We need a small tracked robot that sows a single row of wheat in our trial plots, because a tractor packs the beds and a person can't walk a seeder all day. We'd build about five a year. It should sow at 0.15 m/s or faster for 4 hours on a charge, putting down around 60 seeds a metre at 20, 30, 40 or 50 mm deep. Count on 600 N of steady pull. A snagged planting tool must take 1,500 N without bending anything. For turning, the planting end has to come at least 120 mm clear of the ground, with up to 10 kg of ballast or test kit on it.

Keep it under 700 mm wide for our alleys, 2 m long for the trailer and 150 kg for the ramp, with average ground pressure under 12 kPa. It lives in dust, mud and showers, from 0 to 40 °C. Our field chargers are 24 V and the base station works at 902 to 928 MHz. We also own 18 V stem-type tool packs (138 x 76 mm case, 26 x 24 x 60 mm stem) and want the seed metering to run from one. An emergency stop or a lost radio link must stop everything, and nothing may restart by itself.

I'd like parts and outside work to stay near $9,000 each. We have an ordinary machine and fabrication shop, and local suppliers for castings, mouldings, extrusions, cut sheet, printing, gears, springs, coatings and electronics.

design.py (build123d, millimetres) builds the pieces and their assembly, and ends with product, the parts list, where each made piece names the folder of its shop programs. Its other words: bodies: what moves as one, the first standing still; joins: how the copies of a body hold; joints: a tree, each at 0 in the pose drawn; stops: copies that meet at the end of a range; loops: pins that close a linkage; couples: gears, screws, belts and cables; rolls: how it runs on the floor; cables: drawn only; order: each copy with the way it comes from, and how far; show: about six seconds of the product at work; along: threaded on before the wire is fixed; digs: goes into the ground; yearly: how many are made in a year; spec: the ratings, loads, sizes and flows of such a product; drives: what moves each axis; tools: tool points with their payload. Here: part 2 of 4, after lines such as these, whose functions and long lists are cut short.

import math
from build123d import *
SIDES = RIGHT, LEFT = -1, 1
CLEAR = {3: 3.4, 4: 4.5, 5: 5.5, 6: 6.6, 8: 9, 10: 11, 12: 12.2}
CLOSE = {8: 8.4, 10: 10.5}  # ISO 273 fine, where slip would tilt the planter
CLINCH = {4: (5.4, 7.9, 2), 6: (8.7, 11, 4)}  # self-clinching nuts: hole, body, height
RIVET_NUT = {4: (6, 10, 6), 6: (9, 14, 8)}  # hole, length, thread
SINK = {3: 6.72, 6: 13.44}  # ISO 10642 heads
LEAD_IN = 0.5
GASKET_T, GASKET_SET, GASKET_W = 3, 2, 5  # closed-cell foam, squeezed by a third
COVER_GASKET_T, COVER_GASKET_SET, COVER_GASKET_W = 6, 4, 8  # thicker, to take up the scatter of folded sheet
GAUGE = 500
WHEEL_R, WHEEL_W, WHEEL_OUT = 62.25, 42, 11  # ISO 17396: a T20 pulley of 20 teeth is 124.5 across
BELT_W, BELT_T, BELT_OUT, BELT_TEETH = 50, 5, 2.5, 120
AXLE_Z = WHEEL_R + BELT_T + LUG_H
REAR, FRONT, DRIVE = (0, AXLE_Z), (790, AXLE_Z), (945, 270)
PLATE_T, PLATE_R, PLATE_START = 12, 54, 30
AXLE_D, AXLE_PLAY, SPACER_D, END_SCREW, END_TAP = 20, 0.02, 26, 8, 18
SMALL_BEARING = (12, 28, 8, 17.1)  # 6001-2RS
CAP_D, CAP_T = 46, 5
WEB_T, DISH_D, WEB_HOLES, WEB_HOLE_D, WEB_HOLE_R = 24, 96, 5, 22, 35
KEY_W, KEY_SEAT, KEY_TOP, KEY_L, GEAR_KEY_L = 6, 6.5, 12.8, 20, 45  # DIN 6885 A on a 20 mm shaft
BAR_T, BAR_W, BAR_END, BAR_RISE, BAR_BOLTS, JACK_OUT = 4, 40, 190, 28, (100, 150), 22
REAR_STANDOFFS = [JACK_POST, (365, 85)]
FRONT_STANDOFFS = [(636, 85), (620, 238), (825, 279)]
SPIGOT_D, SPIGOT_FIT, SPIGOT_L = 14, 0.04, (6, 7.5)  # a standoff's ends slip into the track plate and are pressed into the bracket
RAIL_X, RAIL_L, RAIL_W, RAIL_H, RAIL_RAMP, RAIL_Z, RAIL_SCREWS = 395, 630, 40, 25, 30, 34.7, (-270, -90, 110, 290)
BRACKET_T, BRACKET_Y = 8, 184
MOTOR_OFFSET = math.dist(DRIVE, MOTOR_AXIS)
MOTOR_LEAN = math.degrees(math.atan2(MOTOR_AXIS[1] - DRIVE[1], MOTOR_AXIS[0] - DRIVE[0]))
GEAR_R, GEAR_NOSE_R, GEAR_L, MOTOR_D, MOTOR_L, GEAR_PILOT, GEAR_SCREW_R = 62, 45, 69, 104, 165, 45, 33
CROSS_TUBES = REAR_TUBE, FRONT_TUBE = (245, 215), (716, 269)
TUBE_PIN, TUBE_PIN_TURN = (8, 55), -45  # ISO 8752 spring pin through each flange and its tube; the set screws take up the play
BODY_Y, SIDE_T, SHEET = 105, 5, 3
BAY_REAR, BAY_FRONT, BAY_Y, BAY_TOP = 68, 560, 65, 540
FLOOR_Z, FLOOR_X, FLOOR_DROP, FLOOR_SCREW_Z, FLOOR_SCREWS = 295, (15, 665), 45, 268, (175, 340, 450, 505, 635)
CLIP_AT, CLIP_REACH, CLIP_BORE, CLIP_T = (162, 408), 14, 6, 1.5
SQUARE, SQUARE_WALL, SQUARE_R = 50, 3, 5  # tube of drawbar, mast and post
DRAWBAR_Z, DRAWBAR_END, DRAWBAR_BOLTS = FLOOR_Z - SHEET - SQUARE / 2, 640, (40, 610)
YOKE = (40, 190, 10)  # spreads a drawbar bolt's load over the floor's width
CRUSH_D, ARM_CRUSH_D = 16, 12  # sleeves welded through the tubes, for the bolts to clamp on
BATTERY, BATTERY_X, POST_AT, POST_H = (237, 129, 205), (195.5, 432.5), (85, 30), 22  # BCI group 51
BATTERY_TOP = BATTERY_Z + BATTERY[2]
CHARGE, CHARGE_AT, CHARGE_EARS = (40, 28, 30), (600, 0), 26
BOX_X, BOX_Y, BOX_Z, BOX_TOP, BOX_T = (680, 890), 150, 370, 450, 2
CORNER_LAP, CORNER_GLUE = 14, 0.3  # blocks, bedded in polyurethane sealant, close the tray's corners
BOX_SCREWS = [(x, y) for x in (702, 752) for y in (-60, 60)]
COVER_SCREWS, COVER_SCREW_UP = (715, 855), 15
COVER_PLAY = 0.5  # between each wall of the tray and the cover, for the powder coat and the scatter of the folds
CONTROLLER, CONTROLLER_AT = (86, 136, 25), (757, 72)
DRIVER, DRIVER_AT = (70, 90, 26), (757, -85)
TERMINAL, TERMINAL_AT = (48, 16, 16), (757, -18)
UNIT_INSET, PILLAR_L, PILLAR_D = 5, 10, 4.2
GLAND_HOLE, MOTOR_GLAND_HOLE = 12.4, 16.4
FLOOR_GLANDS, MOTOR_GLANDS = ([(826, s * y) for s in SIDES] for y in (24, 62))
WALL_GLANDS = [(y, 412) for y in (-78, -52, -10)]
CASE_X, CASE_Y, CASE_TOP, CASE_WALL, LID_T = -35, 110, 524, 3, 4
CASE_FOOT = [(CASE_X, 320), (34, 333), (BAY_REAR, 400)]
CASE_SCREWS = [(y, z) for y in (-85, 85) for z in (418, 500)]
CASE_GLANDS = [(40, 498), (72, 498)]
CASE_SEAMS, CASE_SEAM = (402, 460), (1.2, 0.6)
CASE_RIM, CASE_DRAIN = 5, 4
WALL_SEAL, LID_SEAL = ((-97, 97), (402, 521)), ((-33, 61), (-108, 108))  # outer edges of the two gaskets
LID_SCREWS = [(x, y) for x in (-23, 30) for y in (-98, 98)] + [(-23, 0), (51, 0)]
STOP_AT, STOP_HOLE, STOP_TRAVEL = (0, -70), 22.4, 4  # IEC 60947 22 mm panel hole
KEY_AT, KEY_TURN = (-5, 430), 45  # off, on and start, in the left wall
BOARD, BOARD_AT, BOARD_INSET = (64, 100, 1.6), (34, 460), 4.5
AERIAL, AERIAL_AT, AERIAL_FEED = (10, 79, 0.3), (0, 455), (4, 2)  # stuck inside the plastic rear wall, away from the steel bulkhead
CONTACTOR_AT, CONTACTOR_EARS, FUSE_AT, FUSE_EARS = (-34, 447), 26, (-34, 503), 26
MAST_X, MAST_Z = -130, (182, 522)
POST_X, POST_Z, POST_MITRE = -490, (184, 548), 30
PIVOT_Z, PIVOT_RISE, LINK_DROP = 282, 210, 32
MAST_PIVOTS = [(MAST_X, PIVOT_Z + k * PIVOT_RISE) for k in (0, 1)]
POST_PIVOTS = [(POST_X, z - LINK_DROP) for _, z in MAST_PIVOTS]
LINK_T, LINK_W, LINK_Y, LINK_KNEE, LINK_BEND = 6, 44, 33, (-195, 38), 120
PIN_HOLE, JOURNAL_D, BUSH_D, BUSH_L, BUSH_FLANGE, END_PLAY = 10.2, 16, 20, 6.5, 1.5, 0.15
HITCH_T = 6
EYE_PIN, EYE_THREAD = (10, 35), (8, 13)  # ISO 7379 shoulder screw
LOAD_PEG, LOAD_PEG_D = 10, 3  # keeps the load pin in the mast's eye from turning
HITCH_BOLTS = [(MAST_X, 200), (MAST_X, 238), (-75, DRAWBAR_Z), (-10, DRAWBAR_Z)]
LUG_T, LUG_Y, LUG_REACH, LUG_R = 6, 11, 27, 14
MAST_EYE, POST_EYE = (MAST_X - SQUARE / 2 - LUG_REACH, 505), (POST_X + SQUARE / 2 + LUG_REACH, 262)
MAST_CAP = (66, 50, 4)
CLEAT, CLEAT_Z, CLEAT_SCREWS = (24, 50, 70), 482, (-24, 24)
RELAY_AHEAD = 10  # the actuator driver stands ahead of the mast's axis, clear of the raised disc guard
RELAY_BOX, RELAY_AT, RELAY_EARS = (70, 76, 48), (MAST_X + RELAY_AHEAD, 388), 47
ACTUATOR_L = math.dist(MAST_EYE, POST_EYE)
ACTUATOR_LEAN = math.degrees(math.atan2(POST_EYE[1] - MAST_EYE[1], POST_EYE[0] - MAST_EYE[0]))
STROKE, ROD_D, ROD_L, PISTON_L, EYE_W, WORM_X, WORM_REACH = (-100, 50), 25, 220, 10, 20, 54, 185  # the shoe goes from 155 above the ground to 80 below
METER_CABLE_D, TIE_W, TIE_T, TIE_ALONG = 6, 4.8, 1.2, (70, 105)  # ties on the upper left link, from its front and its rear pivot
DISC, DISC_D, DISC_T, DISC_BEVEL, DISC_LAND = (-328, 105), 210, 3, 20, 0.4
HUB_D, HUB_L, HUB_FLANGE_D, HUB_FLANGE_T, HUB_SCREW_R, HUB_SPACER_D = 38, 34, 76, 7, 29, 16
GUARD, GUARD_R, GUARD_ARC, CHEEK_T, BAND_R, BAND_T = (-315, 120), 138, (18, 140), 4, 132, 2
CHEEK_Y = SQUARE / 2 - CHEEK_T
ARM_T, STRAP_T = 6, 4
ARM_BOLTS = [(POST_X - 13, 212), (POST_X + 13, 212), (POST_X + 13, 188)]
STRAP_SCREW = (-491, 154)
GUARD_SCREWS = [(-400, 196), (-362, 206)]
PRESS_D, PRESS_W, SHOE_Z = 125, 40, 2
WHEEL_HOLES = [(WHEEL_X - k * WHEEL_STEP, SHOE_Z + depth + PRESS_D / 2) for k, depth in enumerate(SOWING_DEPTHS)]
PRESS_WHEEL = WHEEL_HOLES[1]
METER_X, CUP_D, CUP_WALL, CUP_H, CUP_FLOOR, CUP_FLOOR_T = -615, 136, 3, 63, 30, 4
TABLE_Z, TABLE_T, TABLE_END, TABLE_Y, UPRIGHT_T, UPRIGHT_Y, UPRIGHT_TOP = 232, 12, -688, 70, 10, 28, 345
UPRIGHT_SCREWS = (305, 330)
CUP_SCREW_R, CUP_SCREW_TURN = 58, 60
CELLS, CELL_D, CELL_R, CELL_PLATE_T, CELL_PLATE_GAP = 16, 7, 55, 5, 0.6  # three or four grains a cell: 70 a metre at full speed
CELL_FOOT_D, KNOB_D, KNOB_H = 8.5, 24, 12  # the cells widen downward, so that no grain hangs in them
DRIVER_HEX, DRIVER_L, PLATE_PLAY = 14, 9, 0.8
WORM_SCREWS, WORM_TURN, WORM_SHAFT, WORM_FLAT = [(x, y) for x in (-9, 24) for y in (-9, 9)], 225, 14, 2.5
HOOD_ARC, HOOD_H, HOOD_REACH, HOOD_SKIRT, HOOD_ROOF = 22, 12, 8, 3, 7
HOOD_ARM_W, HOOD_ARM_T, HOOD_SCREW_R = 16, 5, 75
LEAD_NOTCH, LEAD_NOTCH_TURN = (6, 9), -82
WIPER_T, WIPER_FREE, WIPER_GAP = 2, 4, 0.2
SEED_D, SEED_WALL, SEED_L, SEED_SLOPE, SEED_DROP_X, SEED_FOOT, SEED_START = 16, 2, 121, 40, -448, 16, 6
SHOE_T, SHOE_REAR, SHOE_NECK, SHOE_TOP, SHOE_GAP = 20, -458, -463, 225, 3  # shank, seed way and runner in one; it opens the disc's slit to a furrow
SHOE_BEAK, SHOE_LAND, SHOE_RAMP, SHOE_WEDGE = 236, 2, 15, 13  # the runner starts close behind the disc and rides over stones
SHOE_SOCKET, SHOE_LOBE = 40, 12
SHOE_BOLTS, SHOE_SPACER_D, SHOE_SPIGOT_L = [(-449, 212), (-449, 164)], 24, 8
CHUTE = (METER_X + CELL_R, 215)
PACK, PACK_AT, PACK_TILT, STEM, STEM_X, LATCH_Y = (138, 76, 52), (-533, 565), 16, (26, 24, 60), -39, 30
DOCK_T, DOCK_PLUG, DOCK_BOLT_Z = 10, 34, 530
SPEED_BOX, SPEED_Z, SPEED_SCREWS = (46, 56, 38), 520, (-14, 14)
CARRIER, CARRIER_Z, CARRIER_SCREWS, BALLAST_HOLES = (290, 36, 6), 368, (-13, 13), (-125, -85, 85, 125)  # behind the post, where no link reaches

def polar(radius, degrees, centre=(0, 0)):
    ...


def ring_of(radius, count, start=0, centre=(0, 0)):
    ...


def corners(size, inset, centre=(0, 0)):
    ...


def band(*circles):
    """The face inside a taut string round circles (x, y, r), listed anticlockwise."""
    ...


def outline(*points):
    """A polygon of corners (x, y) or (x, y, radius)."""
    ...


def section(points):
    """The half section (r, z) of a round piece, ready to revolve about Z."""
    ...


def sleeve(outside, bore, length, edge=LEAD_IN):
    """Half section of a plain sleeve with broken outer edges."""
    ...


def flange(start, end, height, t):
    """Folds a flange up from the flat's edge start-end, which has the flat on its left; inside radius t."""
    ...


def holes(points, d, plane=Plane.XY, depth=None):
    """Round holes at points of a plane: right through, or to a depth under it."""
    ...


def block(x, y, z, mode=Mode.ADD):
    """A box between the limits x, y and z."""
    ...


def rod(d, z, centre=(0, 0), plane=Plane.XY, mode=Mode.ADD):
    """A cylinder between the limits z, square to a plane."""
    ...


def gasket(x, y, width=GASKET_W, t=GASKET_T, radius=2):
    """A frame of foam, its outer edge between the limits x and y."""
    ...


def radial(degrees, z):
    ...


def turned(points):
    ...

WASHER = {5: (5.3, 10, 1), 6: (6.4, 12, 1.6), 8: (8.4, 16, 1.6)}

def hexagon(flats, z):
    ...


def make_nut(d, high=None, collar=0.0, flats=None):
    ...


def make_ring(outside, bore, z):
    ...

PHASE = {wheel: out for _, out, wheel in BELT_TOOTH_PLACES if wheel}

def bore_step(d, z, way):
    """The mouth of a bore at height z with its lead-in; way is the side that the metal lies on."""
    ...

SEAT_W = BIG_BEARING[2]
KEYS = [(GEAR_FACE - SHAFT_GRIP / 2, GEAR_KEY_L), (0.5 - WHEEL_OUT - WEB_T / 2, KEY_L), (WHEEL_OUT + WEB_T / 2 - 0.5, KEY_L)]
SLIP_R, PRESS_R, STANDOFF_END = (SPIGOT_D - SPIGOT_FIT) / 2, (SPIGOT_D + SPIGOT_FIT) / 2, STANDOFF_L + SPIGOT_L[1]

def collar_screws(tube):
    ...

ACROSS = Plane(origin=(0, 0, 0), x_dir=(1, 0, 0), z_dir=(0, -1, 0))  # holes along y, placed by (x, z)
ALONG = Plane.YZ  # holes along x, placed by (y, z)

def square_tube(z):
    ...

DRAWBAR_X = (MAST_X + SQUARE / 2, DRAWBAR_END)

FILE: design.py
def make_drawbar():
    with BuildPart() as part:
        square_tube(DRAWBAR_X)
        holes([(0, x) for x in DRAWBAR_BOLTS], CRUSH_D, ALONG)
        holes([(0, x) for x, _ in HITCH_BOLTS[2:]], CRUSH_D, ACROSS)
    return part.part


CRUSH_SLEEVE = sleeve(CRUSH_D - 0.1, PIN_HOLE, SQUARE, 1.2)
ARM_SLEEVE = sleeve(ARM_CRUSH_D - 0.1, CLOSE[8], SQUARE, 0.8)


def make_crush_sleeve():
    return turned(CRUSH_SLEEVE)


def make_arm_sleeve():
    return turned(ARM_SLEEVE)


def make_drawbar_yoke():
    with BuildPart() as part:
        with BuildSketch():
            RectangleRounded(*YOKE[:2], 6)
        extrude(amount=YOKE[2])
        holes([(0, 0)], CLEAR[10])
    return part.part


TERMINAL_SCREWS = [(way * (TERMINAL[0] / 2 - 4), 0) for way in (1, -1)]
PILLARS = corners(CONTROLLER, UNIT_INSET, CONTROLLER_AT) + corners(DRIVER, UNIT_INSET, DRIVER_AT) + [(TERMINAL_AT[0] + x, TERMINAL_AT[1]) for x, _ in TERMINAL_SCREWS]
TRAY_X, TRAY_Y, TRAY_H = (BOX_X[0], BOX_X[1] - BOX_T - COVER_PLAY), BOX_Y - BOX_T - COVER_PLAY, BOX_TOP - BOX_Z - BOX_T - COVER_GASKET_SET


def make_front_box_base():
    """A tray whose four walls reach up to the gasket in the cover."""
    x0, x1, half = TRAY_X[0] + 2 * BOX_T, TRAY_X[1] - 2 * BOX_T, TRAY_Y - 2 * BOX_T
    with BuildPart() as part:
        block((x0, x1), (-half, half), (0, BOX_T))
        flange((x0 + BOX_T, -half), (x1 - BOX_T, -half), TRAY_H, BOX_T)
        flange((x1, BOX_T - half), (x1, half - BOX_T), TRAY_H, BOX_T)
        flange((x1 - BOX_T, half), (x0 + BOX_T, half), TRAY_H, BOX_T)
        flange((x0, half - BOX_T), (x0, BOX_T - half), TRAY_H, BOX_T)
        holes(BOX_SCREWS, CLEAR[6])
        holes(PILLARS, PILLAR_D)
        holes(FLOOR_GLANDS, GLAND_HOLE)
        holes(MOTOR_GLANDS, MOTOR_GLAND_HOLE)
        holes([(y, z - BOX_Z) for y, z in WALL_GLANDS], GLAND_HOLE, ALONG.offset(x0), 2 * BOX_T)
        holes([(x, COVER_SCREW_UP) for x in COVER_SCREWS], CLINCH[4][0], ACROSS)
    return part.part


def make_box_corner():
    """Fills the gap between two walls of the tray and laps them inside; the origin is the tray's outer corner."""
    wall, floor, end, reach = BOX_T + CORNER_GLUE, 2 * BOX_T - CORNER_GLUE, 3 * BOX_T - CORNER_GLUE, CORNER_LAP + 1
    bend = [(-1, -1), (reach, -1), (reach, BOX_T), (wall + BOX_T, BOX_T), (wall, wall + BOX_T), (wall, TRAY_H), (-1, TRAY_H)]
    with BuildPart() as part:
        extrude(outline((CORNER_GLUE, CORNER_GLUE, 1), (CORNER_LAP, CORNER_GLUE), (CORNER_LAP, 3 * BOX_T), (3 * BOX_T, CORNER_LAP), (CORNER_GLUE, CORNER_LAP)), amount=TRAY_H)
        extrude(ALONG.offset(end) * outline(*bend), amount=reach, mode=Mode.SUBTRACT)
        extrude(ACROSS.offset(-end) * outline(*bend), amount=-reach, mode=Mode.SUBTRACT)
        block((floor, reach), (floor, reach), (0, BOX_T), Mode.SUBTRACT)
    return part.part


def make_cover_gasket():
    return gasket(TRAY_X, (-TRAY_Y, TRAY_Y), COVER_GASKET_W, COVER_GASKET_T, 1)


def make_front_box_cover():
    x0, x1, half, deep = BOX_X[0], BOX_X[1] - 2 * BOX_T, BOX_Y - 2 * BOX_T, BOX_TOP - BOX_Z
    with BuildPart() as part:
        block((x0, x1), (-half, half), (0, BOX_T))
        flange((x0, -half), (x1 - 1, -half), deep, BOX_T)
        flange((x1 - 1, half), (x0, half), deep, BOX_T)
        flange((x1, 1 - half), (x1, half - 1), deep, BOX_T)
        for y in ((-BOX_Y, BOX_T - BOX_Y), (BOX_Y - BOX_T, BOX_Y)):  # sides and front reach past the corner reliefs
            block((x1 - 1, BOX_X[1] - 0.5), y, (3 * BOX_T, deep))
        block((BOX_X[1] - BOX_T, BOX_X[1]), (-TRAY_Y, TRAY_Y), (3 * BOX_T, deep))
        holes([(x, deep - COVER_SCREW_UP) for x in COVER_SCREWS], 5, ACROSS)
    return part.part


UNIT_FOOT = 3


def electric_unit(size):
    """A cased unit on a base plate with four corner holes."""
    block((-size[0] / 2, size[0] / 2), (-size[1] / 2, size[1] / 2), (0, UNIT_FOOT))
    block((-size[0] / 2, size[0] / 2), (11 - size[1] / 2, size[1] / 2 - 11), (0, size[2]))
    holes(corners(size, UNIT_INSET), CLEAR[3])


def make_controller():
    with BuildPart() as part:
        electric_unit(CONTROLLER)
        for y in (-28, 28):  # keyed 34-way sockets
            block((-5, 5), (y - 25, y + 25), (CONTROLLER[2] - 6, CONTROLLER[2]), Mode.SUBTRACT)
    return part.part


def make_motor_driver():
    with BuildPart() as part:
        electric_unit(DRIVER)
        for y in range(-24, 25, 8):  # cooling fins
            block((-22, 22), (y - 2, y + 2), (10, DRIVER[2]), Mode.SUBTRACT)
    return part.part


def make_brake_terminal():
    length, width, high = TERMINAL
    with BuildPart() as part:
        block((-length / 2, length / 2), (-width / 2, width / 2), (0, UNIT_FOOT))
        block((9 - length / 2, length / 2 - 9), (-width / 2, width / 2), (0, high))
        holes(TERMINAL_SCREWS, CLEAR[3])
    return part.part


def make_rear_box():
    """Open to the bulkhead and under its lid; each opening has a rim with a recess for a gasket."""
    (x0, z0), (x1, z1), (x2, z2) = CASE_FOOT
    w, inside, (seam, seam_depth) = CASE_WALL, CASE_Y - CASE_WALL, CASE_SEAM
    grown = lambda limits, by: (limits[0] - by, limits[1] + by)
    with BuildPart() as part:
        extrude(ACROSS * outline((x0, z0), (x1, z1), (x2, z2), (x2, CASE_TOP), (x0, CASE_TOP)), amount=CASE_Y, both=True)
        chamfer(part.edges().group_by(Axis.X)[0].filter_by(Axis.Z), 1)
        extrude(ACROSS * outline((x0 + w, z0 + 4), (x1 - 2, z1 + w), (x2 - CASE_RIM, z2 - w), (x2 - CASE_RIM, CASE_TOP - CASE_RIM), (x0 + w, CASE_TOP - CASE_RIM)),
                amount=inside, both=True, mode=Mode.SUBTRACT)
        block((x2 - CASE_RIM, x2), *[grown(limits, -GASKET_W) for limits in WALL_SEAL], Mode.SUBTRACT)
        block(*[grown(limits, -GASKET_W) for limits in LID_SEAL], (CASE_TOP - CASE_RIM, CASE_TOP), Mode.SUBTRACT)
        for y, z in CASE_SCREWS:  # gussets for the inserts
            s = math.copysign(1, y)
            extrude(Plane.XY.offset(z - 7) * outline((x2, s * inside), (x2, y - 6 * s), (x2 - 12, y - 6 * s), (x2 - 42, s * inside)), amount=14)
        for x, y in LID_SCREWS:
            wall = (x, math.copysign(inside - 4, y)) if y else (x + math.copysign(6, x), y)
            extrude(Plane.XY.offset(CASE_TOP) * band((x, y, 5.5), (*wall, 5)), amount=-11)
        for plane, seal in ((ALONG.offset(x2), WALL_SEAL), (Plane.XY.offset(CASE_TOP), LID_SEAL)):
            with BuildSketch(plane):
                with Locations(tuple(sum(limits) / 2 for limits in seal)):
                    Rectangle(*[high - low + 1 for low, high in seal])
                    Rectangle(*[high - low - 2 * GASKET_W - 1 for low, high in seal], mode=Mode.SUBTRACT)
            extrude(amount=-GASKET_SET, mode=Mode.SUBTRACT)
        for z in CASE_SEAMS:
            with BuildSketch(Plane.XY.offset(z)):
                with Locations((x0, 0)):
                    Rectangle(2 * (x2 - x0), 2 * CASE_Y)
                with Locations((x0 + seam_depth, 0)):
                    Rectangle(x2 - x0, 2 * (CASE_Y - seam_depth), align=(Align.MIN, Align.CENTER), mode=Mode.SUBTRACT)
            extrude(amount=seam / 2, both=True, mode=Mode.SUBTRACT)
        holes(CASE_SCREWS, 6, ALONG.offset(x2), 10)
        holes(LID_SCREWS, 5, Plane.XY.offset(CASE_TOP), 8)
        holes(CASE_GLANDS, GLAND_HOLE, ALONG.offset(x0 + w), w)
        holes([KEY_AT], STOP_HOLE, ACROSS.offset(-inside), w)
        holes([(x0 + w + CASE_DRAIN / 2 + 0.5, 0)], CASE_DRAIN, Plane.XY.offset(z0 + 8), 8)
    return part.part


def make_wall_gasket():
    return gasket(*WALL_SEAL)


def make_lid_gasket():
    return gasket(*LID_SEAL)


def make_rear_lid():
    """Drawn with its x across the robot."""
    with BuildPart() as part:
        block((-CASE_Y, CASE_Y), (CASE_X, BAY_REAR - 0.3), (0, LID_T))
        chamfer(part.edges().filter_by(Axis.Z), 1)
        with BuildSketch(Plane.XY.offset(LID_T)):
            for x, y, length in ((28, 42, 66), (46, STOP_AT[1], 32)):
                with Locations((-y, x)):
                    SlotOverall(length, 7, rotation=90)
        extrude(amount=-2, mode=Mode.SUBTRACT)
        holes([(-STOP_AT[1], STOP_AT[0])], STOP_HOLE)
        holes([(-y, x) for x, y in LID_SCREWS], CLEAR[4])
    return part.part


def make_stop_switch():
    return turned([(0, -40), (10, -40), (10, -14), (11, -14), (11, 0), (15, 0), (15, 7), (6.05, 7), (6.05, -10), (0, -10)])


def make_stop_knob():
    top = 7 + STOP_TRAVEL
    return turned([(0, STOP_TRAVEL - 10), (6, STOP_TRAVEL - 10), (6, top), (20, top), (20, top + 9, 5), (8, top + 12, 10), (0, top + 12)])


def make_key_barrel():
    """The turning part of the key switch, with the key in it."""
    with BuildPart() as part:
        rod(12, (-9.9, 8))
        extrude(Plane.XZ * outline((-4, 7), (4, 7), (11, 16, 3), (11, 30, 8), (-11, 30, 8), (-11, 16, 3)), amount=1.2, both=True)
    return part.part


def make_stop_nut():
    return make_nut(22, 5, flats=27)


EAR_T = 3


def eared(ears, width):
    """The foot of a unit that two M4 screws hold, along x."""
    with BuildSketch() as sketch:
        SlotCenterToCenter(2 * ears, width)
        with Locations((ears, 0), (-ears, 0)):
            Circle(CLEAR[4] / 2, mode=Mode.SUBTRACT)
    extrude(sketch.sketch, amount=EAR_T)


def make_contactor():
    with BuildPart() as part:
        eared(CONTACTOR_EARS, 12)
        block((-19, 19), (-30, 30), (0, 36))
        for y in (-16, 16):
            rod(10, (36, 44), (0, y))
    return part.part


def make_fuse_holder():
    with BuildPart() as part:
        eared(FUSE_EARS, 12)
        block((-20, 20), (-11, 11), (0, 30))
        chamfer(part.edges().group_by(Axis.Z)[-1], 2)
        for x in (-6.5, 6.5):  # between the caps of its three fuses
            block((x - 0.5, x + 0.5), (-11, 11), (20, 30), Mode.SUBTRACT)
    return part.part


def make_charge_socket():
    """Its contacts look up, under a cap; the leads come in at the back."""
    wide, deep, high = CHARGE
    with BuildPart() as part:
        eared(CHARGE_EARS, 12)
        block((-wide / 2, wide / 2), (-deep / 2, deep / 2), (0, high))
        block((1 - wide / 2, wide / 2 - 1), (1 - deep / 2, deep / 2 - 1), (high, high + 6))
        chamfer(part.edges().group_by(Axis.Z)[-1], 2)
    return part.part


def make_interface_board():
    with BuildPart() as part:
        block((-BOARD[0] / 2, BOARD[0] / 2), (-BOARD[1] / 2, BOARD[1] / 2), (0, BOARD[2]))
        holes(corners(BOARD, BOARD_INSET), 3.2)
    return part.part


def make_aerial():
    """A dipole on self-adhesive foil; its lead is soldered on in the middle."""
    with BuildPart() as part:
        block((-AERIAL[0] / 2, AERIAL[0] / 2), (-AERIAL[1] / 2, AERIAL[1] / 2), (0, AERIAL[2]))
        rod(AERIAL_FEED[0], (0, AERIAL_FEED[1]))
    return part.part


# ---------------------------------------------------------------- mast and linkage

HALF = SQUARE / 2
RELAY_SCREWS = [RELAY_AT[1] + way * RELAY_EARS for way in (1, -1)]


def make_mast():
    with BuildPart() as part:
        square_tube(MAST_Z)
        holes([(0, z) for _, z in MAST_PIVOTS + HITCH_BOLTS[:2]], CRUSH_D, ACROSS)
        holes([(RELAY_AHEAD, z) for z in RELAY_SCREWS], RIVET_NUT[4][0], ACROSS.offset(SQUARE_WALL - HALF), SQUARE_WALL)
        holes([(0, CLEAT_Z + z) for z in CLEAT_SCREWS], RIVET_NUT[4][0], ALONG.offset(HALF), SQUARE_WALL)
    return part.part


def make_mast_cap():
    with BuildPart() as part:
        with BuildSketch():
            RectangleRounded(MAST_CAP[0], MAST_CAP[1] + 8, 5)
        extrude(amount=MAST_CAP[2])
    return part.part


def make_actuator_lug():
    with BuildPart() as part:
        with BuildSketch():
            Circle(LUG_R)
            Polygon((0, LUG_R), (0, -LUG_R), (LUG_REACH, -LUG_R), (LUG_REACH, LUG_R), align=None)
            Circle(PIN_HOLE / 2, mode=Mode.SUBTRACT)
        extrude(amount=LUG_T)
        holes([(LOAD_PEG, 0)], LOAD_PEG_D)
    return part.part


def make_hitch_plate():
    rear, step = MAST_X - HALF + 2, MAST_X + HALF + 2
    with BuildPart() as part:
        extrude(outline((rear, MAST_Z[0] + 2, 6), (-45, MAST_Z[0] + 2, 20), (10, 245, 10), (10, FLOOR_Z - 5, 6), (-50, 316, 10), (step, 316, 6), (step, 258, 8),
                        (rear, 258, 6)), amount=HITCH_T)
        holes(HITCH_BOLTS, CLOSE[10])
    return part.part


LINK_END = (POST_X - MAST_X, -LINK_DROP)


def make_link():
    with BuildPart() as part:
        with BuildSketch():
            with BuildLine(mode=Mode.PRIVATE) as spine:
                FilletPolyline((0, 0), LINK_KNEE, LINK_END, radius=LINK_BEND)
            SlotArc(spine.wire(), LINK_W)
        extrude(amount=LINK_T, dir=(0, 0, 1))
        holes([(0, 0), LINK_END], BUSH_D)
    return part.part


BUSH_R, SLEEVE_STEP = BUSH_D / 2 + 0.03, LINK_Y - BUSH_FLANGE - END_PLAY - HALF
SLEEVE_L, JOURNAL_R = LINK_Y + BUSH_L + END_PLAY - HALF, JOURNAL_D / 2 - 0.06
PIVOT_BUSH = [(JOURNAL_D / 2, -BUSH_FLANGE), (12.5, -BUSH_FLANGE), (12.5, 0), (BUSH_R, 0), (BUSH_R, BUSH_L - LEAD_IN), (BUSH_R - 0.3, BUSH_L), (JOURNAL_D / 2, BUSH_L)]
PIVOT_SLEEVE = [(PIN_HOLE / 2, 0), (12, 0), (12, SLEEVE_STEP), (JOURNAL_R, SLEEVE_STEP), (JOURNAL_R, SLEEVE_L - LEAD_IN), (JOURNAL_R - LEAD_IN, SLEEVE_L),
                (PIN_HOLE / 2, SLEEVE_L)]


def make_pivot_bush():
    return turned(PIVOT_BUSH)


def make_pivot_sleeve():
    return turned(PIVOT_SLEEVE)


CLEAT_FOOT, CLEAT_GROOVE = 7, METER_CABLE_D - 0.4  # the cleat presses its cable against the mast


def make_cable_cleat():
    deep, wide, high = CLEAT
    with BuildPart() as part:
        extrude(outline((0, -high / 2), (deep, -high / 2, 10), (deep, high / 2, 10), (0, high / 2)), amount=wide / 2, both=True)
        extrude(band((-1, 0, METER_CABLE_D / 2 + 0.3), (CLEAT_GROOVE - METER_CABLE_D / 2 - 0.3, 0, METER_CABLE_D / 2 + 0.3)), amount=wide, both=True, mode=Mode.SUBTRACT)
        holes([(z, 0) for z in CLEAT_SCREWS], CLEAR[4], ALONG)
        holes([(z, 0) for z in CLEAT_SCREWS], 10, ALONG.offset(deep), deep - CLEAT_FOOT)
    return part.part


def make_cable_tie():
    """Round a link and the cable on its outer face; y is across the link, x away from its inner face."""
    loop = lambda t: band(*[(x, y * LINK_W / 2, t) for x, y in ((0, 1), (0, -1), (LINK_T, -1))], (LINK_T + METER_CABLE_D / 2, 0, METER_CABLE_D / 2 + t), (LINK_T, LINK_W / 2, t))
    with BuildPart() as part:
        with BuildSketch():
            add(loop(TIE_T))
            add(loop(0.02), mode=Mode.SUBTRACT)
        extrude(amount=TIE_W / 2, both=True)
        block((0.5, LINK_T - 0.5), (LINK_W / 2 + 0.5, LINK_W / 2 + 6), (-3.5, 3.5))
        block((LINK_T / 2, LINK_T / 2 + TIE_T), (LINK_W / 2 + 6, LINK_W / 2 + 24), (-TIE_W / 2, TIE_W / 2))
    return part.part


def make_actuator_driver():
    wide, high, deep = RELAY_BOX
    with BuildPart() as part:
        eared(RELAY_EARS, 14)
        extrude(outline((-high / 2, -20, 6), (high / 2, -20, 6), (high / 2, wide - 20, 6), (-high / 2, wide - 20, 6)), amount=deep)
        chamfer(part.edges().group_by(Axis.Z)[-1], 2)
    return part.part


PISTON_X = ACTUATOR_L - ROD_L
BARREL_END = 216
UP_Y = Plane(origin=(WORM_X, 0, 0), x_dir=(1, 0, 0), z_dir=(0, 1, 0))


def make_actuator():
    """Rear eye, worm housing, motor and outer tube; the rod leaves along x and the motor stands along y."""
    with BuildPart() as part:
        extrude(band((0, 0, 12), (34, 0, 16)), amount=EYE_W / 2, both=True)
        extrude(outline((28, -28, 8), (112, -28, 12), (112, 26, 12), (84, 36, 4), (28, 36, 4)), amount=27, both=True)
        rod(46, (30, 78), plane=UP_Y)
        rod(58, (78, WORM_REACH - 12), plane=UP_Y)
        rod(61, (WORM_REACH - 12, WORM_REACH), plane=UP_Y)
        rod(24, (WORM_REACH, WORM_REACH + 3), plane=UP_Y)
        rod(38, (112, BARREL_END), plane=ALONG)
        rod(43, (BARREL_END - 18, BARREL_END), plane=ALONG)
        rod(ROD_D + 0.1, (PISTON_X, BARREL_END), plane=ALONG, mode=Mode.SUBTRACT)
        rod(ROD_D + 4.1, (PISTON_X + STROKE[0], PISTON_X + PISTON_L + STROKE[1]), plane=ALONG, mode=Mode.SUBTRACT)
        holes([(0, 0)], PIN_HOLE - 0.1)
    return part.part


def make_actuator_rod():
    with BuildPart() as part:
        rod(ROD_D + 4, (PISTON_X, PISTON_X + PISTON_L), plane=ALONG)
        rod(ROD_D, (PISTON_X, ACTUATOR_L - 22), plane=ALONG)
        extrude(band((ACTUATOR_L - 20, 0, 7), (ACTUATOR_L, 0, 12)), amount=EYE_W / 2, both=True)
        holes([(ACTUATOR_L, 0)], PIN_HOLE - 0.1)
    return part.part


# ---------------------------------------------------------------- row unit


def make_post():
    with BuildPart() as part:
        square_tube((POST_Z[0] - SQUARE, POST_Z[1]))
        split(bisect_by=Plane(origin=(0, 0, POST_Z[0]), z_dir=(math.tan(math.radians(POST_MITRE)), 0, 1)), keep=Keep.TOP)
        holes([(0, z) for _, z in POST_PIVOTS], CRUSH_D, ACROSS)
        holes([(x - POST_X, z) for x, z in ARM_BOLTS], ARM_CRUSH_D, ACROSS)
        holes([(0, DOCK_BOLT_Z)], CLEAR[6], ACROSS)
        holes([(0, z) for z in UPRIGHT_SCREWS] + [(y, CARRIER_Z) for y in CARRIER_SCREWS], RIVET_NUT[6][0], ALONG.offset(SQUARE_WALL - HALF), SQUARE_WALL)
        holes([(y, SPEED_Z - SPEED_BOX[1] / 2 - 7) for y in SPEED_SCREWS], RIVET_NUT[4][0], ALONG.offset(HALF), SQUARE_WALL)
    return part.part


def make_ballast_carrier():
    with BuildPart() as part:
        with BuildSketch():
            RectangleRounded(*CARRIER[:2], 8)
        extrude(amount=CARRIER[2])
        holes([(y, 0) for y in CARRIER_SCREWS], CLEAR[6])
        holes([(y, 0) for y in BALLAST_HOLES], CLEAR[8])
    return part.part


def make_opener_arm():
    rear = POST_X - HALF + 1
    with BuildPart() as part:
        extrude(outline((rear, 230, 5), (-352, 232, 8), (-340, 210, 8), (-385, 168, 20), (-470, 140, 20), (rear, 140, 8)), amount=ARM_T)
        holes(ARM_BOLTS + GUARD_SCREWS + [STRAP_SCREW], CLOSE[8])
        holes(SHOE_BOLTS, CLOSE[10])
    return part.part


def make_wheel_strap():
    with BuildPart() as part:
        extrude(band((*ARM_BOLTS[1], 12), (*ARM_BOLTS[0], 12), (*WHEEL_HOLES[-1], 17), (*WHEEL_HOLES[0], 17), (*STRAP_SCREW, 14), (*ARM_BOLTS[2], 12)), amount=STRAP_T)
        holes(ARM_BOLTS + [STRAP_SCREW], CLEAR[8])
        holes(WHEEL_HOLES, CLEAR[12])
    return part.part


def make_guard_cheek():
    start, end = GUARD_ARC
    with BuildPart() as part:
        with BuildSketch():
            with BuildLine():
                CenterArc(GUARD, GUARD_R, start, end - start)
                FilletPolyline(polar(GUARD_R, end, GUARD), (-412, 178), (DISC[0] - 16, DISC[1] - 24), (DISC[0] + 24, DISC[1] - 24), (-288, 172),
                               polar(GUARD_R, start, GUARD), radius=16)
            make_face()
        extrude(amount=CHEEK_T, dir=(0, 0, 1))
        holes([DISC], CLEAR[12])
        holes(GUARD_SCREWS, CLOSE[8])
    return part.part


BAND_ARC = GUARD_ARC[1] - GUARD_ARC[0] - 4


def make_guard_band():
    with BuildPart() as part:
        revolve(section([(BAND_R, -CHEEK_Y), (BAND_R + BAND_T, -CHEEK_Y), (BAND_R + BAND_T, CHEEK_Y), (BAND_R, CHEEK_Y)]), Axis.Z, BAND_ARC)
    return part.part


DISC_EDGE = DISC_D / 2 - (DISC_T - DISC_LAND) / 2 / math.tan(math.radians(DISC_BEVEL / 2))
DISC_RIM = [(DISC_EDGE, 0), (DISC_D / 2, (DISC_T - DISC_LAND) / 2), (DISC_D / 2, (DISC_T + DISC_LAND) / 2), (DISC_EDGE, DISC_T)]
HUB_SCREWS = ring_of(HUB_SCREW_R, 4)


def make_opener_disc():
    with BuildPart() as part:
        revolve(section([(HUB_D / 2 + 0.15, 0), *DISC_RIM, (HUB_D / 2 + 0.15, DISC_T)]), Axis.Z)
        holes(HUB_SCREWS, CLEAR[5])
    return part.part


HUB_END, HUB_SEAT, HUB_STEP = HUB_L / 2, SMALL_BEARING[1] - 0.02, HUB_L / 2 - SMALL_BEARING[2]  # seats N7, for outer rings that turn under the load
HUB_BORE = [*bore_step(HUB_SEAT, HUB_END, -1), (HUB_SEAT / 2, HUB_STEP), (12, HUB_STEP), (12, -HUB_STEP), (HUB_SEAT / 2, -HUB_STEP),
            *bore_step(HUB_SEAT, -HUB_END, 1)[::-1]]
DISC_HUB = [(HUB_D / 2 - LEAD_IN, -HUB_END), (HUB_D / 2, LEAD_IN - HUB_END), (HUB_D / 2, -DISC_T / 2 - HUB_FLANGE_T), (HUB_FLANGE_D / 2, -DISC_T / 2 - HUB_FLANGE_T),
            (HUB_FLANGE_D / 2, -DISC_T / 2),
            (HUB_D / 2, -DISC_T / 2), (HUB_D / 2, HUB_END - LEAD_IN), (HUB_D / 2 - LEAD_IN, HUB_END), *HUB_BORE]
STRAP_Y = HALF + ARM_T
HUB_SPACER = sleeve(HUB_SPACER_D, CLEAR[12], 2 * HUB_STEP, 0.3)
DISC_SPACER, WHEEL_SPACER = ([(CLEAR[12] / 2, 0), (HUB_SPACER_D / 2, 0), (HUB_SPACER_D / 2, 1), (SPACER_D / 2, 1), (SPACER_D / 2, y - HUB_END - 0.3),
                              (SPACER_D / 2 - 0.3, y - HUB_END),
                              (CLEAR[12] / 2, y - HUB_END)] for y in (CHEEK_Y, STRAP_Y))  # the nose bears on the inner ring, and the shoulder shields the seal


def make_disc_hub():
    with BuildPart() as part:
        revolve(section(DISC_HUB), Axis.Z)
        holes(HUB_SCREWS, 5)
    return part.part


def make_hub_spacer():
    return turned(HUB_SPACER)


def make_disc_spacer():
    return turned(DISC_SPACER)


def make_wheel_spacer():
    return turned(WHEEL_SPACER)


def make_press_wheel():
    half = [(20, HUB_END), (23, 5), (42, 5), (45, PRESS_W / 2), (PRESS_D / 2, PRESS_W / 2, 12)]
    return turned([(p[0], -p[1], *p[2:]) for p in half] + half[::-1] + HUB_BORE)


SEED_TOP = polar(SEED_START, -SEED_SLOPE, CHUTE)
SEED_KNEE = (SEED_DROP_X, CHUTE[1] - (SEED_DROP_X - CHUTE[0]) * math.tan(math.radians(SEED_SLOPE)))


def make_seed_tube():
    return make_ring(SEED_D, SEED_D - 2 * SEED_WALL, (0, SEED_L))


SEED_BORE, SOCKET_D = SEED_D - 2 * SEED_WALL, SEED_D + 0.2
SOCKET_MOUTH = polar(-SHOE_SOCKET, -SEED_SLOPE, SEED_KNEE)
SOCKET_DEPTH = SEED_L + 0.5 - math.dist(SEED_TOP, SOCKET_MOUTH)
SHOE_R = DISC_D / 2 + SHOE_GAP
SHOE_FRONT, SHOE_TIP = DISC[0] - SHOE_R, polar(SHOE_R, SHOE_BEAK, DISC)
SHOE_WAYS = [((SEED_DROP_X, SEED_FOOT), 90, SEED_BORE, SEED_KNEE[1] - SEED_FOOT), (SOCKET_MOUTH, -SEED_SLOPE, SOCKET_D, SOCKET_DEPTH),
             (SOCKET_MOUTH, -SEED_SLOPE, SEED_BORE, SHOE_SOCKET)]  # drilled: mouth, heading, diameter, depth


def shoe_outline():
    (tip_x, tip_z), heel = SHOE_TIP, SEED_DROP_X + SEED_BORE / 2 + 1
    upper, lower = (polar(way * SHOE_LOBE, 90 - SEED_SLOPE, SOCKET_MOUTH) for way in (1, -1))
    root = lower[1] - (SHOE_REAR - lower[0]) * math.tan(math.radians(SEED_SLOPE))
    keel = tip_x - (tip_z - SHOE_LAND - SHOE_Z) / math.tan(math.radians(SHOE_RAMP))
    with BuildSketch(mode=Mode.PRIVATE) as sketch:
        with BuildLine():
            CenterArc(DISC, SHOE_R, 180, SHOE_BEAK - 180)
            Polyline(SHOE_TIP, (tip_x, tip_z - SHOE_LAND), (keel, SHOE_Z), (heel, SHOE_Z), (heel, SEED_FOOT), (SHOE_REAR, SEED_FOOT), (SHOE_REAR, root), lower, upper,
                     (SHOE_NECK, upper[1] + 5))
            FilletPolyline((SHOE_NECK, upper[1] + 5), (SHOE_NECK, SHOE_TOP), (SHOE_FRONT, SHOE_TOP), (SHOE_FRONT, DISC[1]), radius=8)
        make_face()
    face = sketch.sketch.face()
    return face if face.normal_at().Z > 0 else -face


def make_furrow_shoe():
    """Drawn in the side view."""
    side = (SHOE_T - SHOE_LAND) / 2
    run_out = SHOE_TIP[0] - side / math.tan(math.radians(SHOE_WEDGE))
    with BuildPart() as part:
        extrude(shoe_outline(), amount=SHOE_T)
        for face, land in ((0, side), (SHOE_T, SHOE_T - side)):
            extrude(Plane.XZ * outline((run_out, face), (SHOE_TIP[0], land), (SHOE_TIP[0], face)), amount=-DISC[1], mode=Mode.SUBTRACT)
        for mouth, heading, d, depth in SHOE_WAYS:
            drill = Plane(origin=(*mouth, SHOE_T / 2), x_dir=(0, 0, 1), z_dir=(*polar(1, heading), 0))
            revolve(drill * section([(0, 0), (d / 2, 0), (d / 2, depth), (0, depth + 0.3 * d)]), Axis(drill.origin, drill.z_dir), mode=Mode.SUBTRACT)
        holes(SHOE_BOLTS, SPIGOT_D)
    return part.part


SHOE_SPACER = [(CLOSE[10] / 2, -SHOE_SPIGOT_L), (SLIP_R - LEAD_IN, -SHOE_SPIGOT_L), (SLIP_R, LEAD_IN - SHOE_SPIGOT_L),
               *sleeve(SHOE_SPACER_D, 2 * SLIP_R, HALF - SHOE_T / 2)[:-1], (CLOSE[10] / 2, HALF - SHOE_T / 2)]


def make_shoe_spacer():
    return turned(SHOE_SPACER)


CUP_SCREWS = ring_of(CUP_SCREW_R, 3, CUP_SCREW_TURN)
CUP_SCREW_SEAT = 6
TAIL_H = 20

def make_meter_bracket():
    """Shelf and upright; the origin is under the cup's axis, on the shelf."""
    back, end = POST_X - HALF - METER_X, TABLE_END - METER_X
    slope = Plane(origin=(CELL_R, 0, CHUTE[1] - TABLE_Z), z_dir=(math.cos(math.radians(SEED_SLOPE)), 0, -math.sin(math.radians(SEED_SLOPE))))
    with BuildPart() as part:
        block((end, end + 36), (-TABLE_Y, -28), (0, TAIL_H))
        for y in (-60, -48):
            block((end, end + 36), (y - 1.5, y + 1.5), (TAIL_H - 2, TAIL_H), Mode.SUBTRACT)
        holes([(0, 0)], CUP_D + 0.6)
        extrude(outline((end, -TABLE_Y, 3), (back - 1, -TABLE_Y, 3), (back - 1, TABLE_Y, 3), (end, TABLE_Y, 30)), amount=-TABLE_T)
        block((back - UPRIGHT_T, back), (-UPRIGHT_Y, UPRIGHT_Y), (-TABLE_T, UPRIGHT_TOP - TABLE_Z))
        for y in (-UPRIGHT_Y + 6, UPRIGHT_Y):
            extrude(ACROSS.offset(-y) * outline((back - UPRIGHT_T, 0), (back - UPRIGHT_T, 100), (back - UPRIGHT_T - 22, 0)), amount=6)
        rod(SEED_D + 8, (-12, 26), plane=slope)
        rod(SEED_D + 8, (CHUTE[1] - TABLE_Z, -1), (CELL_R, 0))
        rod(SEED_D + 0.4, (SEED_START, 40), plane=slope, mode=Mode.SUBTRACT)
        rod(SEED_D - 2 * SEED_WALL - 0.4, (-7, SEED_START), plane=slope, mode=Mode.SUBTRACT)
        rod(SEED_D - 2 * SEED_WALL, (CHUTE[1] - TABLE_Z + 1, 1), (CELL_R, 0), mode=Mode.SUBTRACT)
        holes(CUP_SCREWS, CLEAR[4])
        holes(CUP_SCREWS, 8.5, Plane.XY.offset(-CUP_SCREW_SEAT), TABLE_T)
        holes([(0, z - TABLE_Z) for z in UPRIGHT_SCREWS], CLEAR[6], ALONG)
    return part.part


CUP_R = CUP_D / 2 - CUP_WALL
PLATE_Z = CUP_FLOOR + CUP_FLOOR_T + CELL_PLATE_GAP
HOOD_Z, HOOD_SEAT = PLATE_Z + CELL_PLATE_T + PLATE_PLAY, CUP_H - HOOD_ARM_T
WORM_PLACES = [polar(math.hypot(x, y), WORM_TURN + math.degrees(math.atan2(y, x))) for x, y in WORM_SCREWS]


def make_meter_cup():
    floor = CUP_FLOOR + CUP_FLOOR_T
    with BuildPart() as part:
        revolve(section([(CUP_R, 0), (CUP_D / 2, 0), (CUP_D / 2, CUP_H, 1), (CUP_R, CUP_H, 1), (CUP_R, floor), (3.5, floor), (3.5, CUP_FLOOR), (CUP_R, CUP_FLOOR)]),
                Axis.Z)
        rod(22, (0, CUP_FLOOR), (CELL_R, 0))
        for p in CUP_SCREWS:
            rod(16, (0, CUP_FLOOR), p)
        holes([(CELL_R, 0)], SEED_D - 5)
        holes(CUP_SCREWS, 5, Plane.XY.offset(8), 8)
        with Locations(*[(*p, floor) for p in WORM_PLACES]):
            CounterSinkHole(CLEAR[3] / 2, SINK[3] / 2, CUP_FLOOR_T, 90)
        extrude(ACROSS * outline((CUP_R + 1, HOOD_SEAT - 22), (HOOD_SCREW_R + 6, HOOD_SEAT - 10), (HOOD_SCREW_R + 6, HOOD_SEAT), (CUP_R + 1, HOOD_SEAT)),
                amount=HOOD_ARM_W / 2 - 1, both=True)
        block((CUP_R - 1, CUP_D), (-HOOD_ARM_W / 2 - 0.2, HOOD_ARM_W / 2 + 0.2), (HOOD_SEAT, CUP_H), Mode.SUBTRACT)
        holes([(HOOD_SCREW_R, 0)], 5, Plane.XY.offset(HOOD_SEAT), 8)
        with Locations(Location(polar(CUP_R, LEAD_NOTCH_TURN), LEAD_NOTCH_TURN)):
            Box(3 * CUP_WALL, LEAD_NOTCH[0], 2 * LEAD_NOTCH[1], mode=Mode.SUBTRACT)
    return part.part


SHAFT_TOP = CUP_FLOOR + WORM_SHAFT - PLATE_Z
KNOB_TOP = SHAFT_TOP + 3 + KNOB_H


def make_cell_plate():
    rim, waist, foot = CUP_R - PLATE_PLAY, KNOB_D / 2 - 3, KNOB_TOP - KNOB_H
    with BuildPart() as part:
        revolve(section([(0, 0), (rim, 0), (rim, CELL_PLATE_T), (42, CELL_PLATE_T), (waist + 2, foot), (waist, foot + 2), (waist, KNOB_TOP - 5), (KNOB_D / 2, KNOB_TOP - 3),
                         (KNOB_D / 2, KNOB_TOP, 1), (0, KNOB_TOP)]), Axis.Z)
        with Locations(*[(*p, CELL_PLATE_T) for p in ring_of(CELL_R, CELLS)]):
            CounterSinkHole(CELL_D / 2, CELL_D / 2 + 1, counter_sink_angle=90)
        with Locations(*ring_of(CELL_R, CELLS)):
            Cone(CELL_FOOT_D / 2, CELL_D / 2, CELL_PLATE_T - 1.5, align=(Align.CENTER, Align.CENTER, Align.MIN), mode=Mode.SUBTRACT)
        extrude(hexagon(DRIVER_HEX + 0.6, 0), amount=SHAFT_TOP, mode=Mode.SUBTRACT)
        holes([(0, 0)], CLEAR[3])
    return part.part


def make_plate_driver():
    """A hexagon on the motor's shaft; its set screw bears on the flat."""
    with BuildPart() as part:
        extrude(hexagon(DRIVER_HEX, 0), amount=DRIVER_L)
        holes([(0, 0)], 6.1)
        rod(4, (0, DRIVER_HEX), plane=radial(90, DRIVER_L / 2), mode=Mode.SUBTRACT)
    return part.part


def make_cut_off_hood():
    """Keeps loose seed from the outlet. The tunnel behind the wiper only widens and is open at its far end, so that a grain standing proud passes through."""
    skirt, outer, top = CELL_R - HOOD_REACH, CUP_R - 0.2, CUP_H - HOOD_Z
    inner, half = skirt - HOOD_SKIRT, HOOD_ARM_W / 2
    tunnel = lambda high, start: section([(skirt, 0), (CUP_R, 0), (CUP_R, high), (skirt, high)]).rotate(Axis.Z, start)
    with BuildPart() as part:
        revolve(section([(inner, 0), (outer, 0), (outer, HOOD_H), (CELL_R - 2, HOOD_H), (inner, HOOD_H - 3)]).rotate(Axis.Z, -HOOD_ARC), Axis.Z, 2 * HOOD_ARC)
        revolve(tunnel(WIPER_FREE, -HOOD_ARC), Axis.Z, 2 * HOOD_ARC, mode=Mode.SUBTRACT)
        revolve(tunnel(HOOD_ROOF, 4 - HOOD_ARC), Axis.Z, 2 * HOOD_ARC, mode=Mode.SUBTRACT)
        extrude(ACROSS * outline((outer - 8, HOOD_H), (outer - 0.6, HOOD_H), (outer - 0.6, top - HOOD_ARM_T), (HOOD_SCREW_R + 7, top - HOOD_ARM_T), (HOOD_SCREW_R + 7, top, 1),
                                 (outer - 6, top, 3)), amount=half, both=True)
        holes([(HOOD_SCREW_R, 0)], CLEAR[4])
    return part.part


def make_seed_wiper():
    with BuildPart() as part:
        block((CELL_R - HOOD_REACH + 0.3, CUP_R - 0.5), (WIPER_GAP - PLATE_PLAY, HOOD_H), (0, WIPER_T))
    return part.part


def make_meter_motor():
    with BuildPart() as part:
        block((-15, 31), (-16, 16), (-22, 0))
        rod(24, (31, 53), (0, -12.5), ALONG)
        rod(22, (53, 61), (0, -12.5), ALONG)  # the encoder, with its keyed socket
        block((45, 55), (9, 15), (-16, -9))
        holes([(0, 0)], 6.1, Plane.XY, 20)
        holes(WORM_SCREWS, 3, Plane.XY, 7)
    return part.part


def make_meter_motor_shaft():
    with BuildPart() as part:
        rod(6, (-19.9, WORM_SHAFT))
        block((WORM_FLAT, 4), (-4, 4), (2, WORM_SHAFT), Mode.SUBTRACT)
        holes([(0, 0)], 3, Plane.XY.offset(WORM_SHAFT), 8)
    return part.part


PACK_PLANE = Plane(origin=(PACK_AT[0], 0, PACK_AT[1]), x_dir=(math.cos(math.radians(PACK_TILT)), 0, math.sin(math.radians(PACK_TILT))),
                   z_dir=(-math.sin(math.radians(PACK_TILT)), 0, math.cos(math.radians(PACK_TILT))))
LATCH_W, LATCH_T, BARB = 16, 1.6, 0.7
PACK_SKIN, PACK_BASE = 2, 8


def make_battery_dock():
    """Holds the 18 V pack stem down; its spigot fills the post's top. The origin is on the post's axis, at its top."""
    tilted = Plane(Pos(-POST_X, 0, -POST_Z[1]) * PACK_PLANE.location)
    rear, half = -PACK[0] / 2, PACK[1] / 2
    leg = tilted.from_local_coords((rear + 3, 0, -DOCK_T / 2))
    with BuildPart() as part:
        block((-HALF, HALF), (-HALF, HALF), (0, 45))
        split(bisect_by=tilted.offset(-1), keep=Keep.BOTTOM)
        extrude(tilted * outline((rear, -half, 4), (8, -half, 4), (14, -HALF - 1), (66, -HALF - 1, 4), (66, HALF + 1, 4), (14, HALF + 1), (8, half, 4), (rear, half, 4)),
                amount=-DOCK_T)
        extrude(ACROSS.offset(half - 1) * outline((leg.X - 2, leg.Z), (leg.X + 2, leg.Z - 98, 3), (leg.X + 10, leg.Z - 98, 3), (leg.X + 10, leg.Z + 2)), amount=-22)
        with BuildSketch():
            RectangleRounded(SQUARE - 2 * SQUARE_WALL - 0.6, SQUARE - 2 * SQUARE_WALL - 0.6, 3)
        extrude(amount=-DOCK_PLUG)
        chamfer(part.faces().filter_by(Axis.Z).sort_by_distance((0, 0, -DOCK_PLUG))[0].edges(), 1)
        with BuildSketch(tilted):
            with Locations((STEM_X, 0)):
                RectangleRounded(STEM[0] + 0.6, STEM[1] + 0.6, 6)
            with Locations((STEM_X, LATCH_Y - 0.9), (STEM_X, 0.9 - LATCH_Y)):
                Rectangle(LATCH_W + 1, 3.6)
        extrude(amount=-DOCK_T, mode=Mode.SUBTRACT)
        holes([(0, DOCK_BOLT_Z - POST_Z[1])], CLEAR[6], ACROSS)
    return part.part


def pack_outline(inset, z):
    return Plane.XY.offset(z) * outline(*[(i * (PACK[0] / 2 - inset), j * (PACK[1] / 2 - inset), 12 - inset) for i, j in ((-1, -1), (1, -1), (1, 1), (-1, 1))])


def make_pack():
    """The 18 V tool battery's case with its contact stem and two latches."""
    with BuildPart() as part:
        extrude(pack_outline(0, 0), amount=14)
        extrude(pack_outline(PACK_SKIN, 14), amount=PACK[2] - PACK_BASE - 12)
        extrude(pack_outline(PACK_SKIN - 0.6, PACK[2] - PACK_BASE + 2), amount=1.5)
        with BuildSketch():
            with Locations((STEM_X, 0)):
                RectangleRounded(*STEM[:2], 6)
        extrude(amount=-STEM[2])
        for s in SIDES:
            face, hook = s * (LATCH_Y + LATCH_T / 2), -DOCK_T - 0.1
            extrude(ALONG.offset(STEM_X) * outline((face, 0), (face, hook), (face + s * BARB, hook), (face - s * 0.6, hook - 4), (face - s * LATCH_T, hook - 4),
                                                   (face - s * LATCH_T, 0)), amount=LATCH_W / 2, both=True)
    return part.part


def make_pack_bumper():
    low, high = 14, PACK[2] - PACK_BASE
    with BuildPart() as part:
        extrude(pack_outline(0, low), amount=high - low)
        extrude(pack_outline(PACK_SKIN, low), amount=high - low, mode=Mode.SUBTRACT)
        for window in (((-34, low + 4), (30, low + 4), (12, high - 5), (-22, high - 5)), ((-80, low + 3), (-46, low + 3), (-33, high + 1), (-80, high + 1)),
                       ((44, low + 3), (80, low + 3), (80, high + 1), (22, high + 1))):
            extrude(ACROSS * outline(*window), amount=PACK[1], both=True, mode=Mode.SUBTRACT)
    return part.part


def make_pack_base():
    with BuildPart() as part:
        extrude(pack_outline(0, PACK[2] - PACK_BASE), amount=PACK_BASE)
        fillet(part.edges().group_by(Axis.Z)[-1], 4)
        extrude(pack_outline(PACK_SKIN, PACK[2] - PACK_BASE), amount=2, mode=Mode.SUBTRACT)
        extrude(pack_outline(PACK_SKIN - 0.6, PACK[2] - PACK_BASE + 2), amount=1.5, mode=Mode.SUBTRACT)
    return part.part


PACK_PLUG_Z, PACK_PLUG_GRIP = (-92, -36), 0.06


def make_pack_plug():
    with BuildPart() as part:
        with BuildSketch(Plane.XY.offset(PACK_PLUG_Z[0])):
            RectangleRounded(STEM[0] + 6, STEM[1] + 6, 9)
        extrude(amount=PACK_PLUG_Z[1] - PACK_PLUG_Z[0])
        fillet(part.edges().group_by(Axis.Z)[0], 5)
        with BuildSketch(Plane.XY.offset(-STEM[2])):
            RectangleRounded(STEM[0] - PACK_PLUG_GRIP, STEM[1] - PACK_PLUG_GRIP, 6)
        extrude(amount=STEM[2], mode=Mode.SUBTRACT)
    return part.part


def make_meter_driver():
    wide, high, deep = SPEED_BOX
    with BuildPart() as part:
        with BuildSketch():
            RectangleRounded(wide, high, 4)
        extrude(amount=deep)
        chamfer(part.edges().group_by(Axis.Z)[-1], 2)
        block((-20, 20), (-high / 2 - 13, 0), (0, EAR_T))
        holes([(y, -high / 2 - 7) for y in SPEED_SCREWS], CLEAR[4])
    return part.part


# ---------------------------------------------------------------- places

UP, DOWN, AHEAD, BACK = (0, 0, 1), (0, 0, -1), (1, 0, 0), (-1, 0, 0)


def at(origin, z=UP, x=None):
    return Plane(origin=origin, z_dir=z, x_dir=x or (AHEAD if abs(z[0]) < 0.5 else (0, z[0], 0))).location


def across(p, y, way, turn=0):
    """At p of the side view and at y, with z along way * y and x turned up from ahead."""
    x, z = polar(1, turn)
    return at((p[0], y, p[1]), (0, way, 0), (x, 0, z))


def flats(y, t, p=(0, 0), turn=0):
    """A right and a left plate drawn in the side view, their inner faces y from the middle."""
    return [across(p, -y, -1, turn), across(p, y + t, -1, turn)]


def sides(points, y, way=1):
    """Right copies, then left copies, y from the middle; way is 1 outward and -1 inward."""
    return [across(p, s * y, s * way) for s in SIDES for p in points]


def tracks(rows):
    """Right copies, then left copies, of rows (place, out, way); wheels are clocked to the belt's teeth."""
    return [across(p, s * (GAUGE / 2 + out), s * way, PHASE.get(p, 0)) for s in SIDES for p, out, way in rows]


def paired(points, out):
    """On both faces of each track plate."""
    return tracks([(p, way * out, way) for p in points for way in (1, -1)])


def on(places, *spots):
    return [place * spot for place in places for spot in spots]


def lifted(points, z):
    return [Pos(*p, z) for p in points]


FACE, END_FACE = PLATE_T / 2, WHEEL_OUT + 3 * SEAT_W
AXLES = [REAR, FRONT]
IDLERS = paired(AXLES, WHEEL_OUT)
SPROCKETS = paired([DRIVE], WHEEL_OUT)
SHAFTS = tracks([(DRIVE, 0, 1)])
MOTORS = [across(DRIVE, s * BRACKET_Y, s, MOTOR_LEAN) for s in SIDES]
ENCODERS = on(MOTORS, at((MOTOR_OFFSET, 0, -MOTOR_L), DOWN))
RETAINERS = [across(DRIVE, s * (GAUGE / 2 + way * FACE), s * way, 90 - 90 * way) for s in SIDES for way in (1, -1)]
RAILS = [across((RAIL_X, RAIL_Z), s * GAUGE / 2 + way * FACE, way, 90 + 90 * way) for s in SIDES for way in (s, -s)]
BARS = [across(REAR, s * (GAUGE / 2 + way * FACE), s * way) for s in SIDES for way in (1, -1)]
TUBE_FLANGES = [across(p, s * y, s * way, 135 + 45 * s * way) for s in SIDES for y, way in ((BODY_Y + SIDE_T, 1), (BRACKET_Y, -1)) for p in CROSS_TUBES]
COLLAR_SCREWS = collar_screws(REAR_TUBE) + collar_screws(FRONT_TUBE)
STANDOFFS, BAR_HOLES = REAR_STANDOFFS + FRONT_STANDOFFS, [(x, AXLE_Z) for x in BAR_BOLTS]
KEY_SPOTS = [at((KEY_SEAT, 0, middle), AHEAD, UP) for middle, _ in KEYS]
POSTS = [(x + way * POST_AT[0], POST_AT[1], BATTERY_TOP) for x in BATTERY_X for way in (-1, 1)]
BOX_FLOOR, BOARD_X = BOX_Z + BOX_T, BAY_REAR + SHEET - PILLAR_L
GLANDS = ([at((*p, BOX_Z), DOWN) for p in FLOOR_GLANDS] + [at((BOX_X[0], *p), BACK) for p in WALL_GLANDS], [at((CASE_X, *p), BACK) for p in CASE_GLANDS])
PIVOTS, LINK_OUT = MAST_PIVOTS + POST_PIVOTS, LINK_Y + BUSH_L + END_PLAY
EYES = [MAST_EYE, POST_EYE]
ACTUATOR = across(MAST_EYE, 0, 1, ACTUATOR_LEAN)
CLEAT_PLACE = across((MAST_X + HALF, CLEAT_Z), 0, -1)
DISC_PLACE, KEY_PLACE = across(DISC, 0, -1), across(KEY_AT, CASE_Y, 1)
METER = Pos(METER_X, 0, TABLE_Z)
WORM = METER * Pos(0, 0, CUP_FLOOR) * Rot(0, 0, WORM_TURN)
SMALL_BEARINGS = [across(p, s * HUB_STEP, s) for p in (DISC, PRESS_WHEEL) for s in SIDES]
PLATE_DRIVER = METER * Pos(0, 0, PLATE_Z + SHAFT_TOP - DRIVER_L) * Rot(0, 0, WORM_TURN - 90)
SEED_WAY, PIN_WAY = polar(1, -SEED_SLOPE), polar(1, -TUBE_PIN_TURN)
TIE_HEADINGS = [math.degrees(math.atan2(a[1] - b[1], a[0] - b[0])) for a, b in (((0, 0), LINK_KNEE), (LINK_KNEE, LINK_END))]
TIES = [at((x, LINK_Y, z), (math.cos(math.radians(way)), 0, math.sin(math.radians(way))), (0, 1, 0))
        for way, (x, z) in zip(TIE_HEADINGS, (polar(-TIE_ALONG[0], TIE_HEADINGS[0], MAST_PIVOTS[1]), polar(TIE_ALONG[1], TIE_HEADINGS[1], POST_PIVOTS[1])))]
RELAY_FEET = [across((RELAY_AT[0], z), HALF, 1) for z in RELAY_SCREWS]
SPEED_FEET = [at((POST_X + HALF, y, SPEED_Z - SPEED_BOX[1] / 2 - 7), AHEAD) for y in SPEED_SCREWS]
CLEAT_FEET = on([CLEAT_PLACE], *[at((0, z, 0), AHEAD) for z in CLEAT_SCREWS])
METER_FEET = [at((POST_X - HALF, 0, z), BACK) for z in UPRIGHT_SCREWS]
CARRIER_FEET = [at((POST_X - HALF, y, CARRIER_Z), BACK) for y in CARRIER_SCREWS]
CLIP = across(CLIP_AT, -BAY_Y - SHEET, -1)
PIN_END = EYE_PIN[1] - LUG_Y - LUG_T
WASHER_T = {d: size[2] for d, size in WASHER.items()}

PLACES = {
    "Track plate": flats(GAUGE / 2 - FACE, PLATE_T),
    "Belt": [across((0, 0), s * (GAUGE / 2 + way * (BELT_OUT + BELT_W / 2)) + BELT_W / 2, -1) for s in SIDES for way in (1, -1)],
    "Idler": IDLERS,
    "Tolerance ring": on(IDLERS, Pos(0, 0, 0), Pos(0, 0, 2 * SEAT_W)),
    "Wheel bearing outer": on(IDLERS, Pos(0, 0, 0), Pos(0, 0, 2 * SEAT_W)),
    "Wheel bearing inner": on(IDLERS, Pos(0, 0, 0), Pos(0, 0, 2 * SEAT_W)),
    "Axle": tracks([(p, 0, 1) for p in AXLES]),
    "Axle spacer": on(IDLERS, Pos(0, 0, SEAT_W)) + tracks([(REAR, -FACE, 1)]),
    "Axle collar": paired([FRONT, DRIVE], FACE),
    "Axle shim": paired([REAR], FACE + BAR_T),
    "Axle cap": paired(AXLES, END_FACE),
    "Sprocket cap": tracks([(DRIVE, WHEEL_OUT + WEB_T, 1)]),
    "Axle screw": paired(AXLES, END_FACE + CAP_T) + tracks([(DRIVE, WHEEL_OUT + WEB_T + CAP_T, 1)]),
    "Sprocket": SPROCKETS,
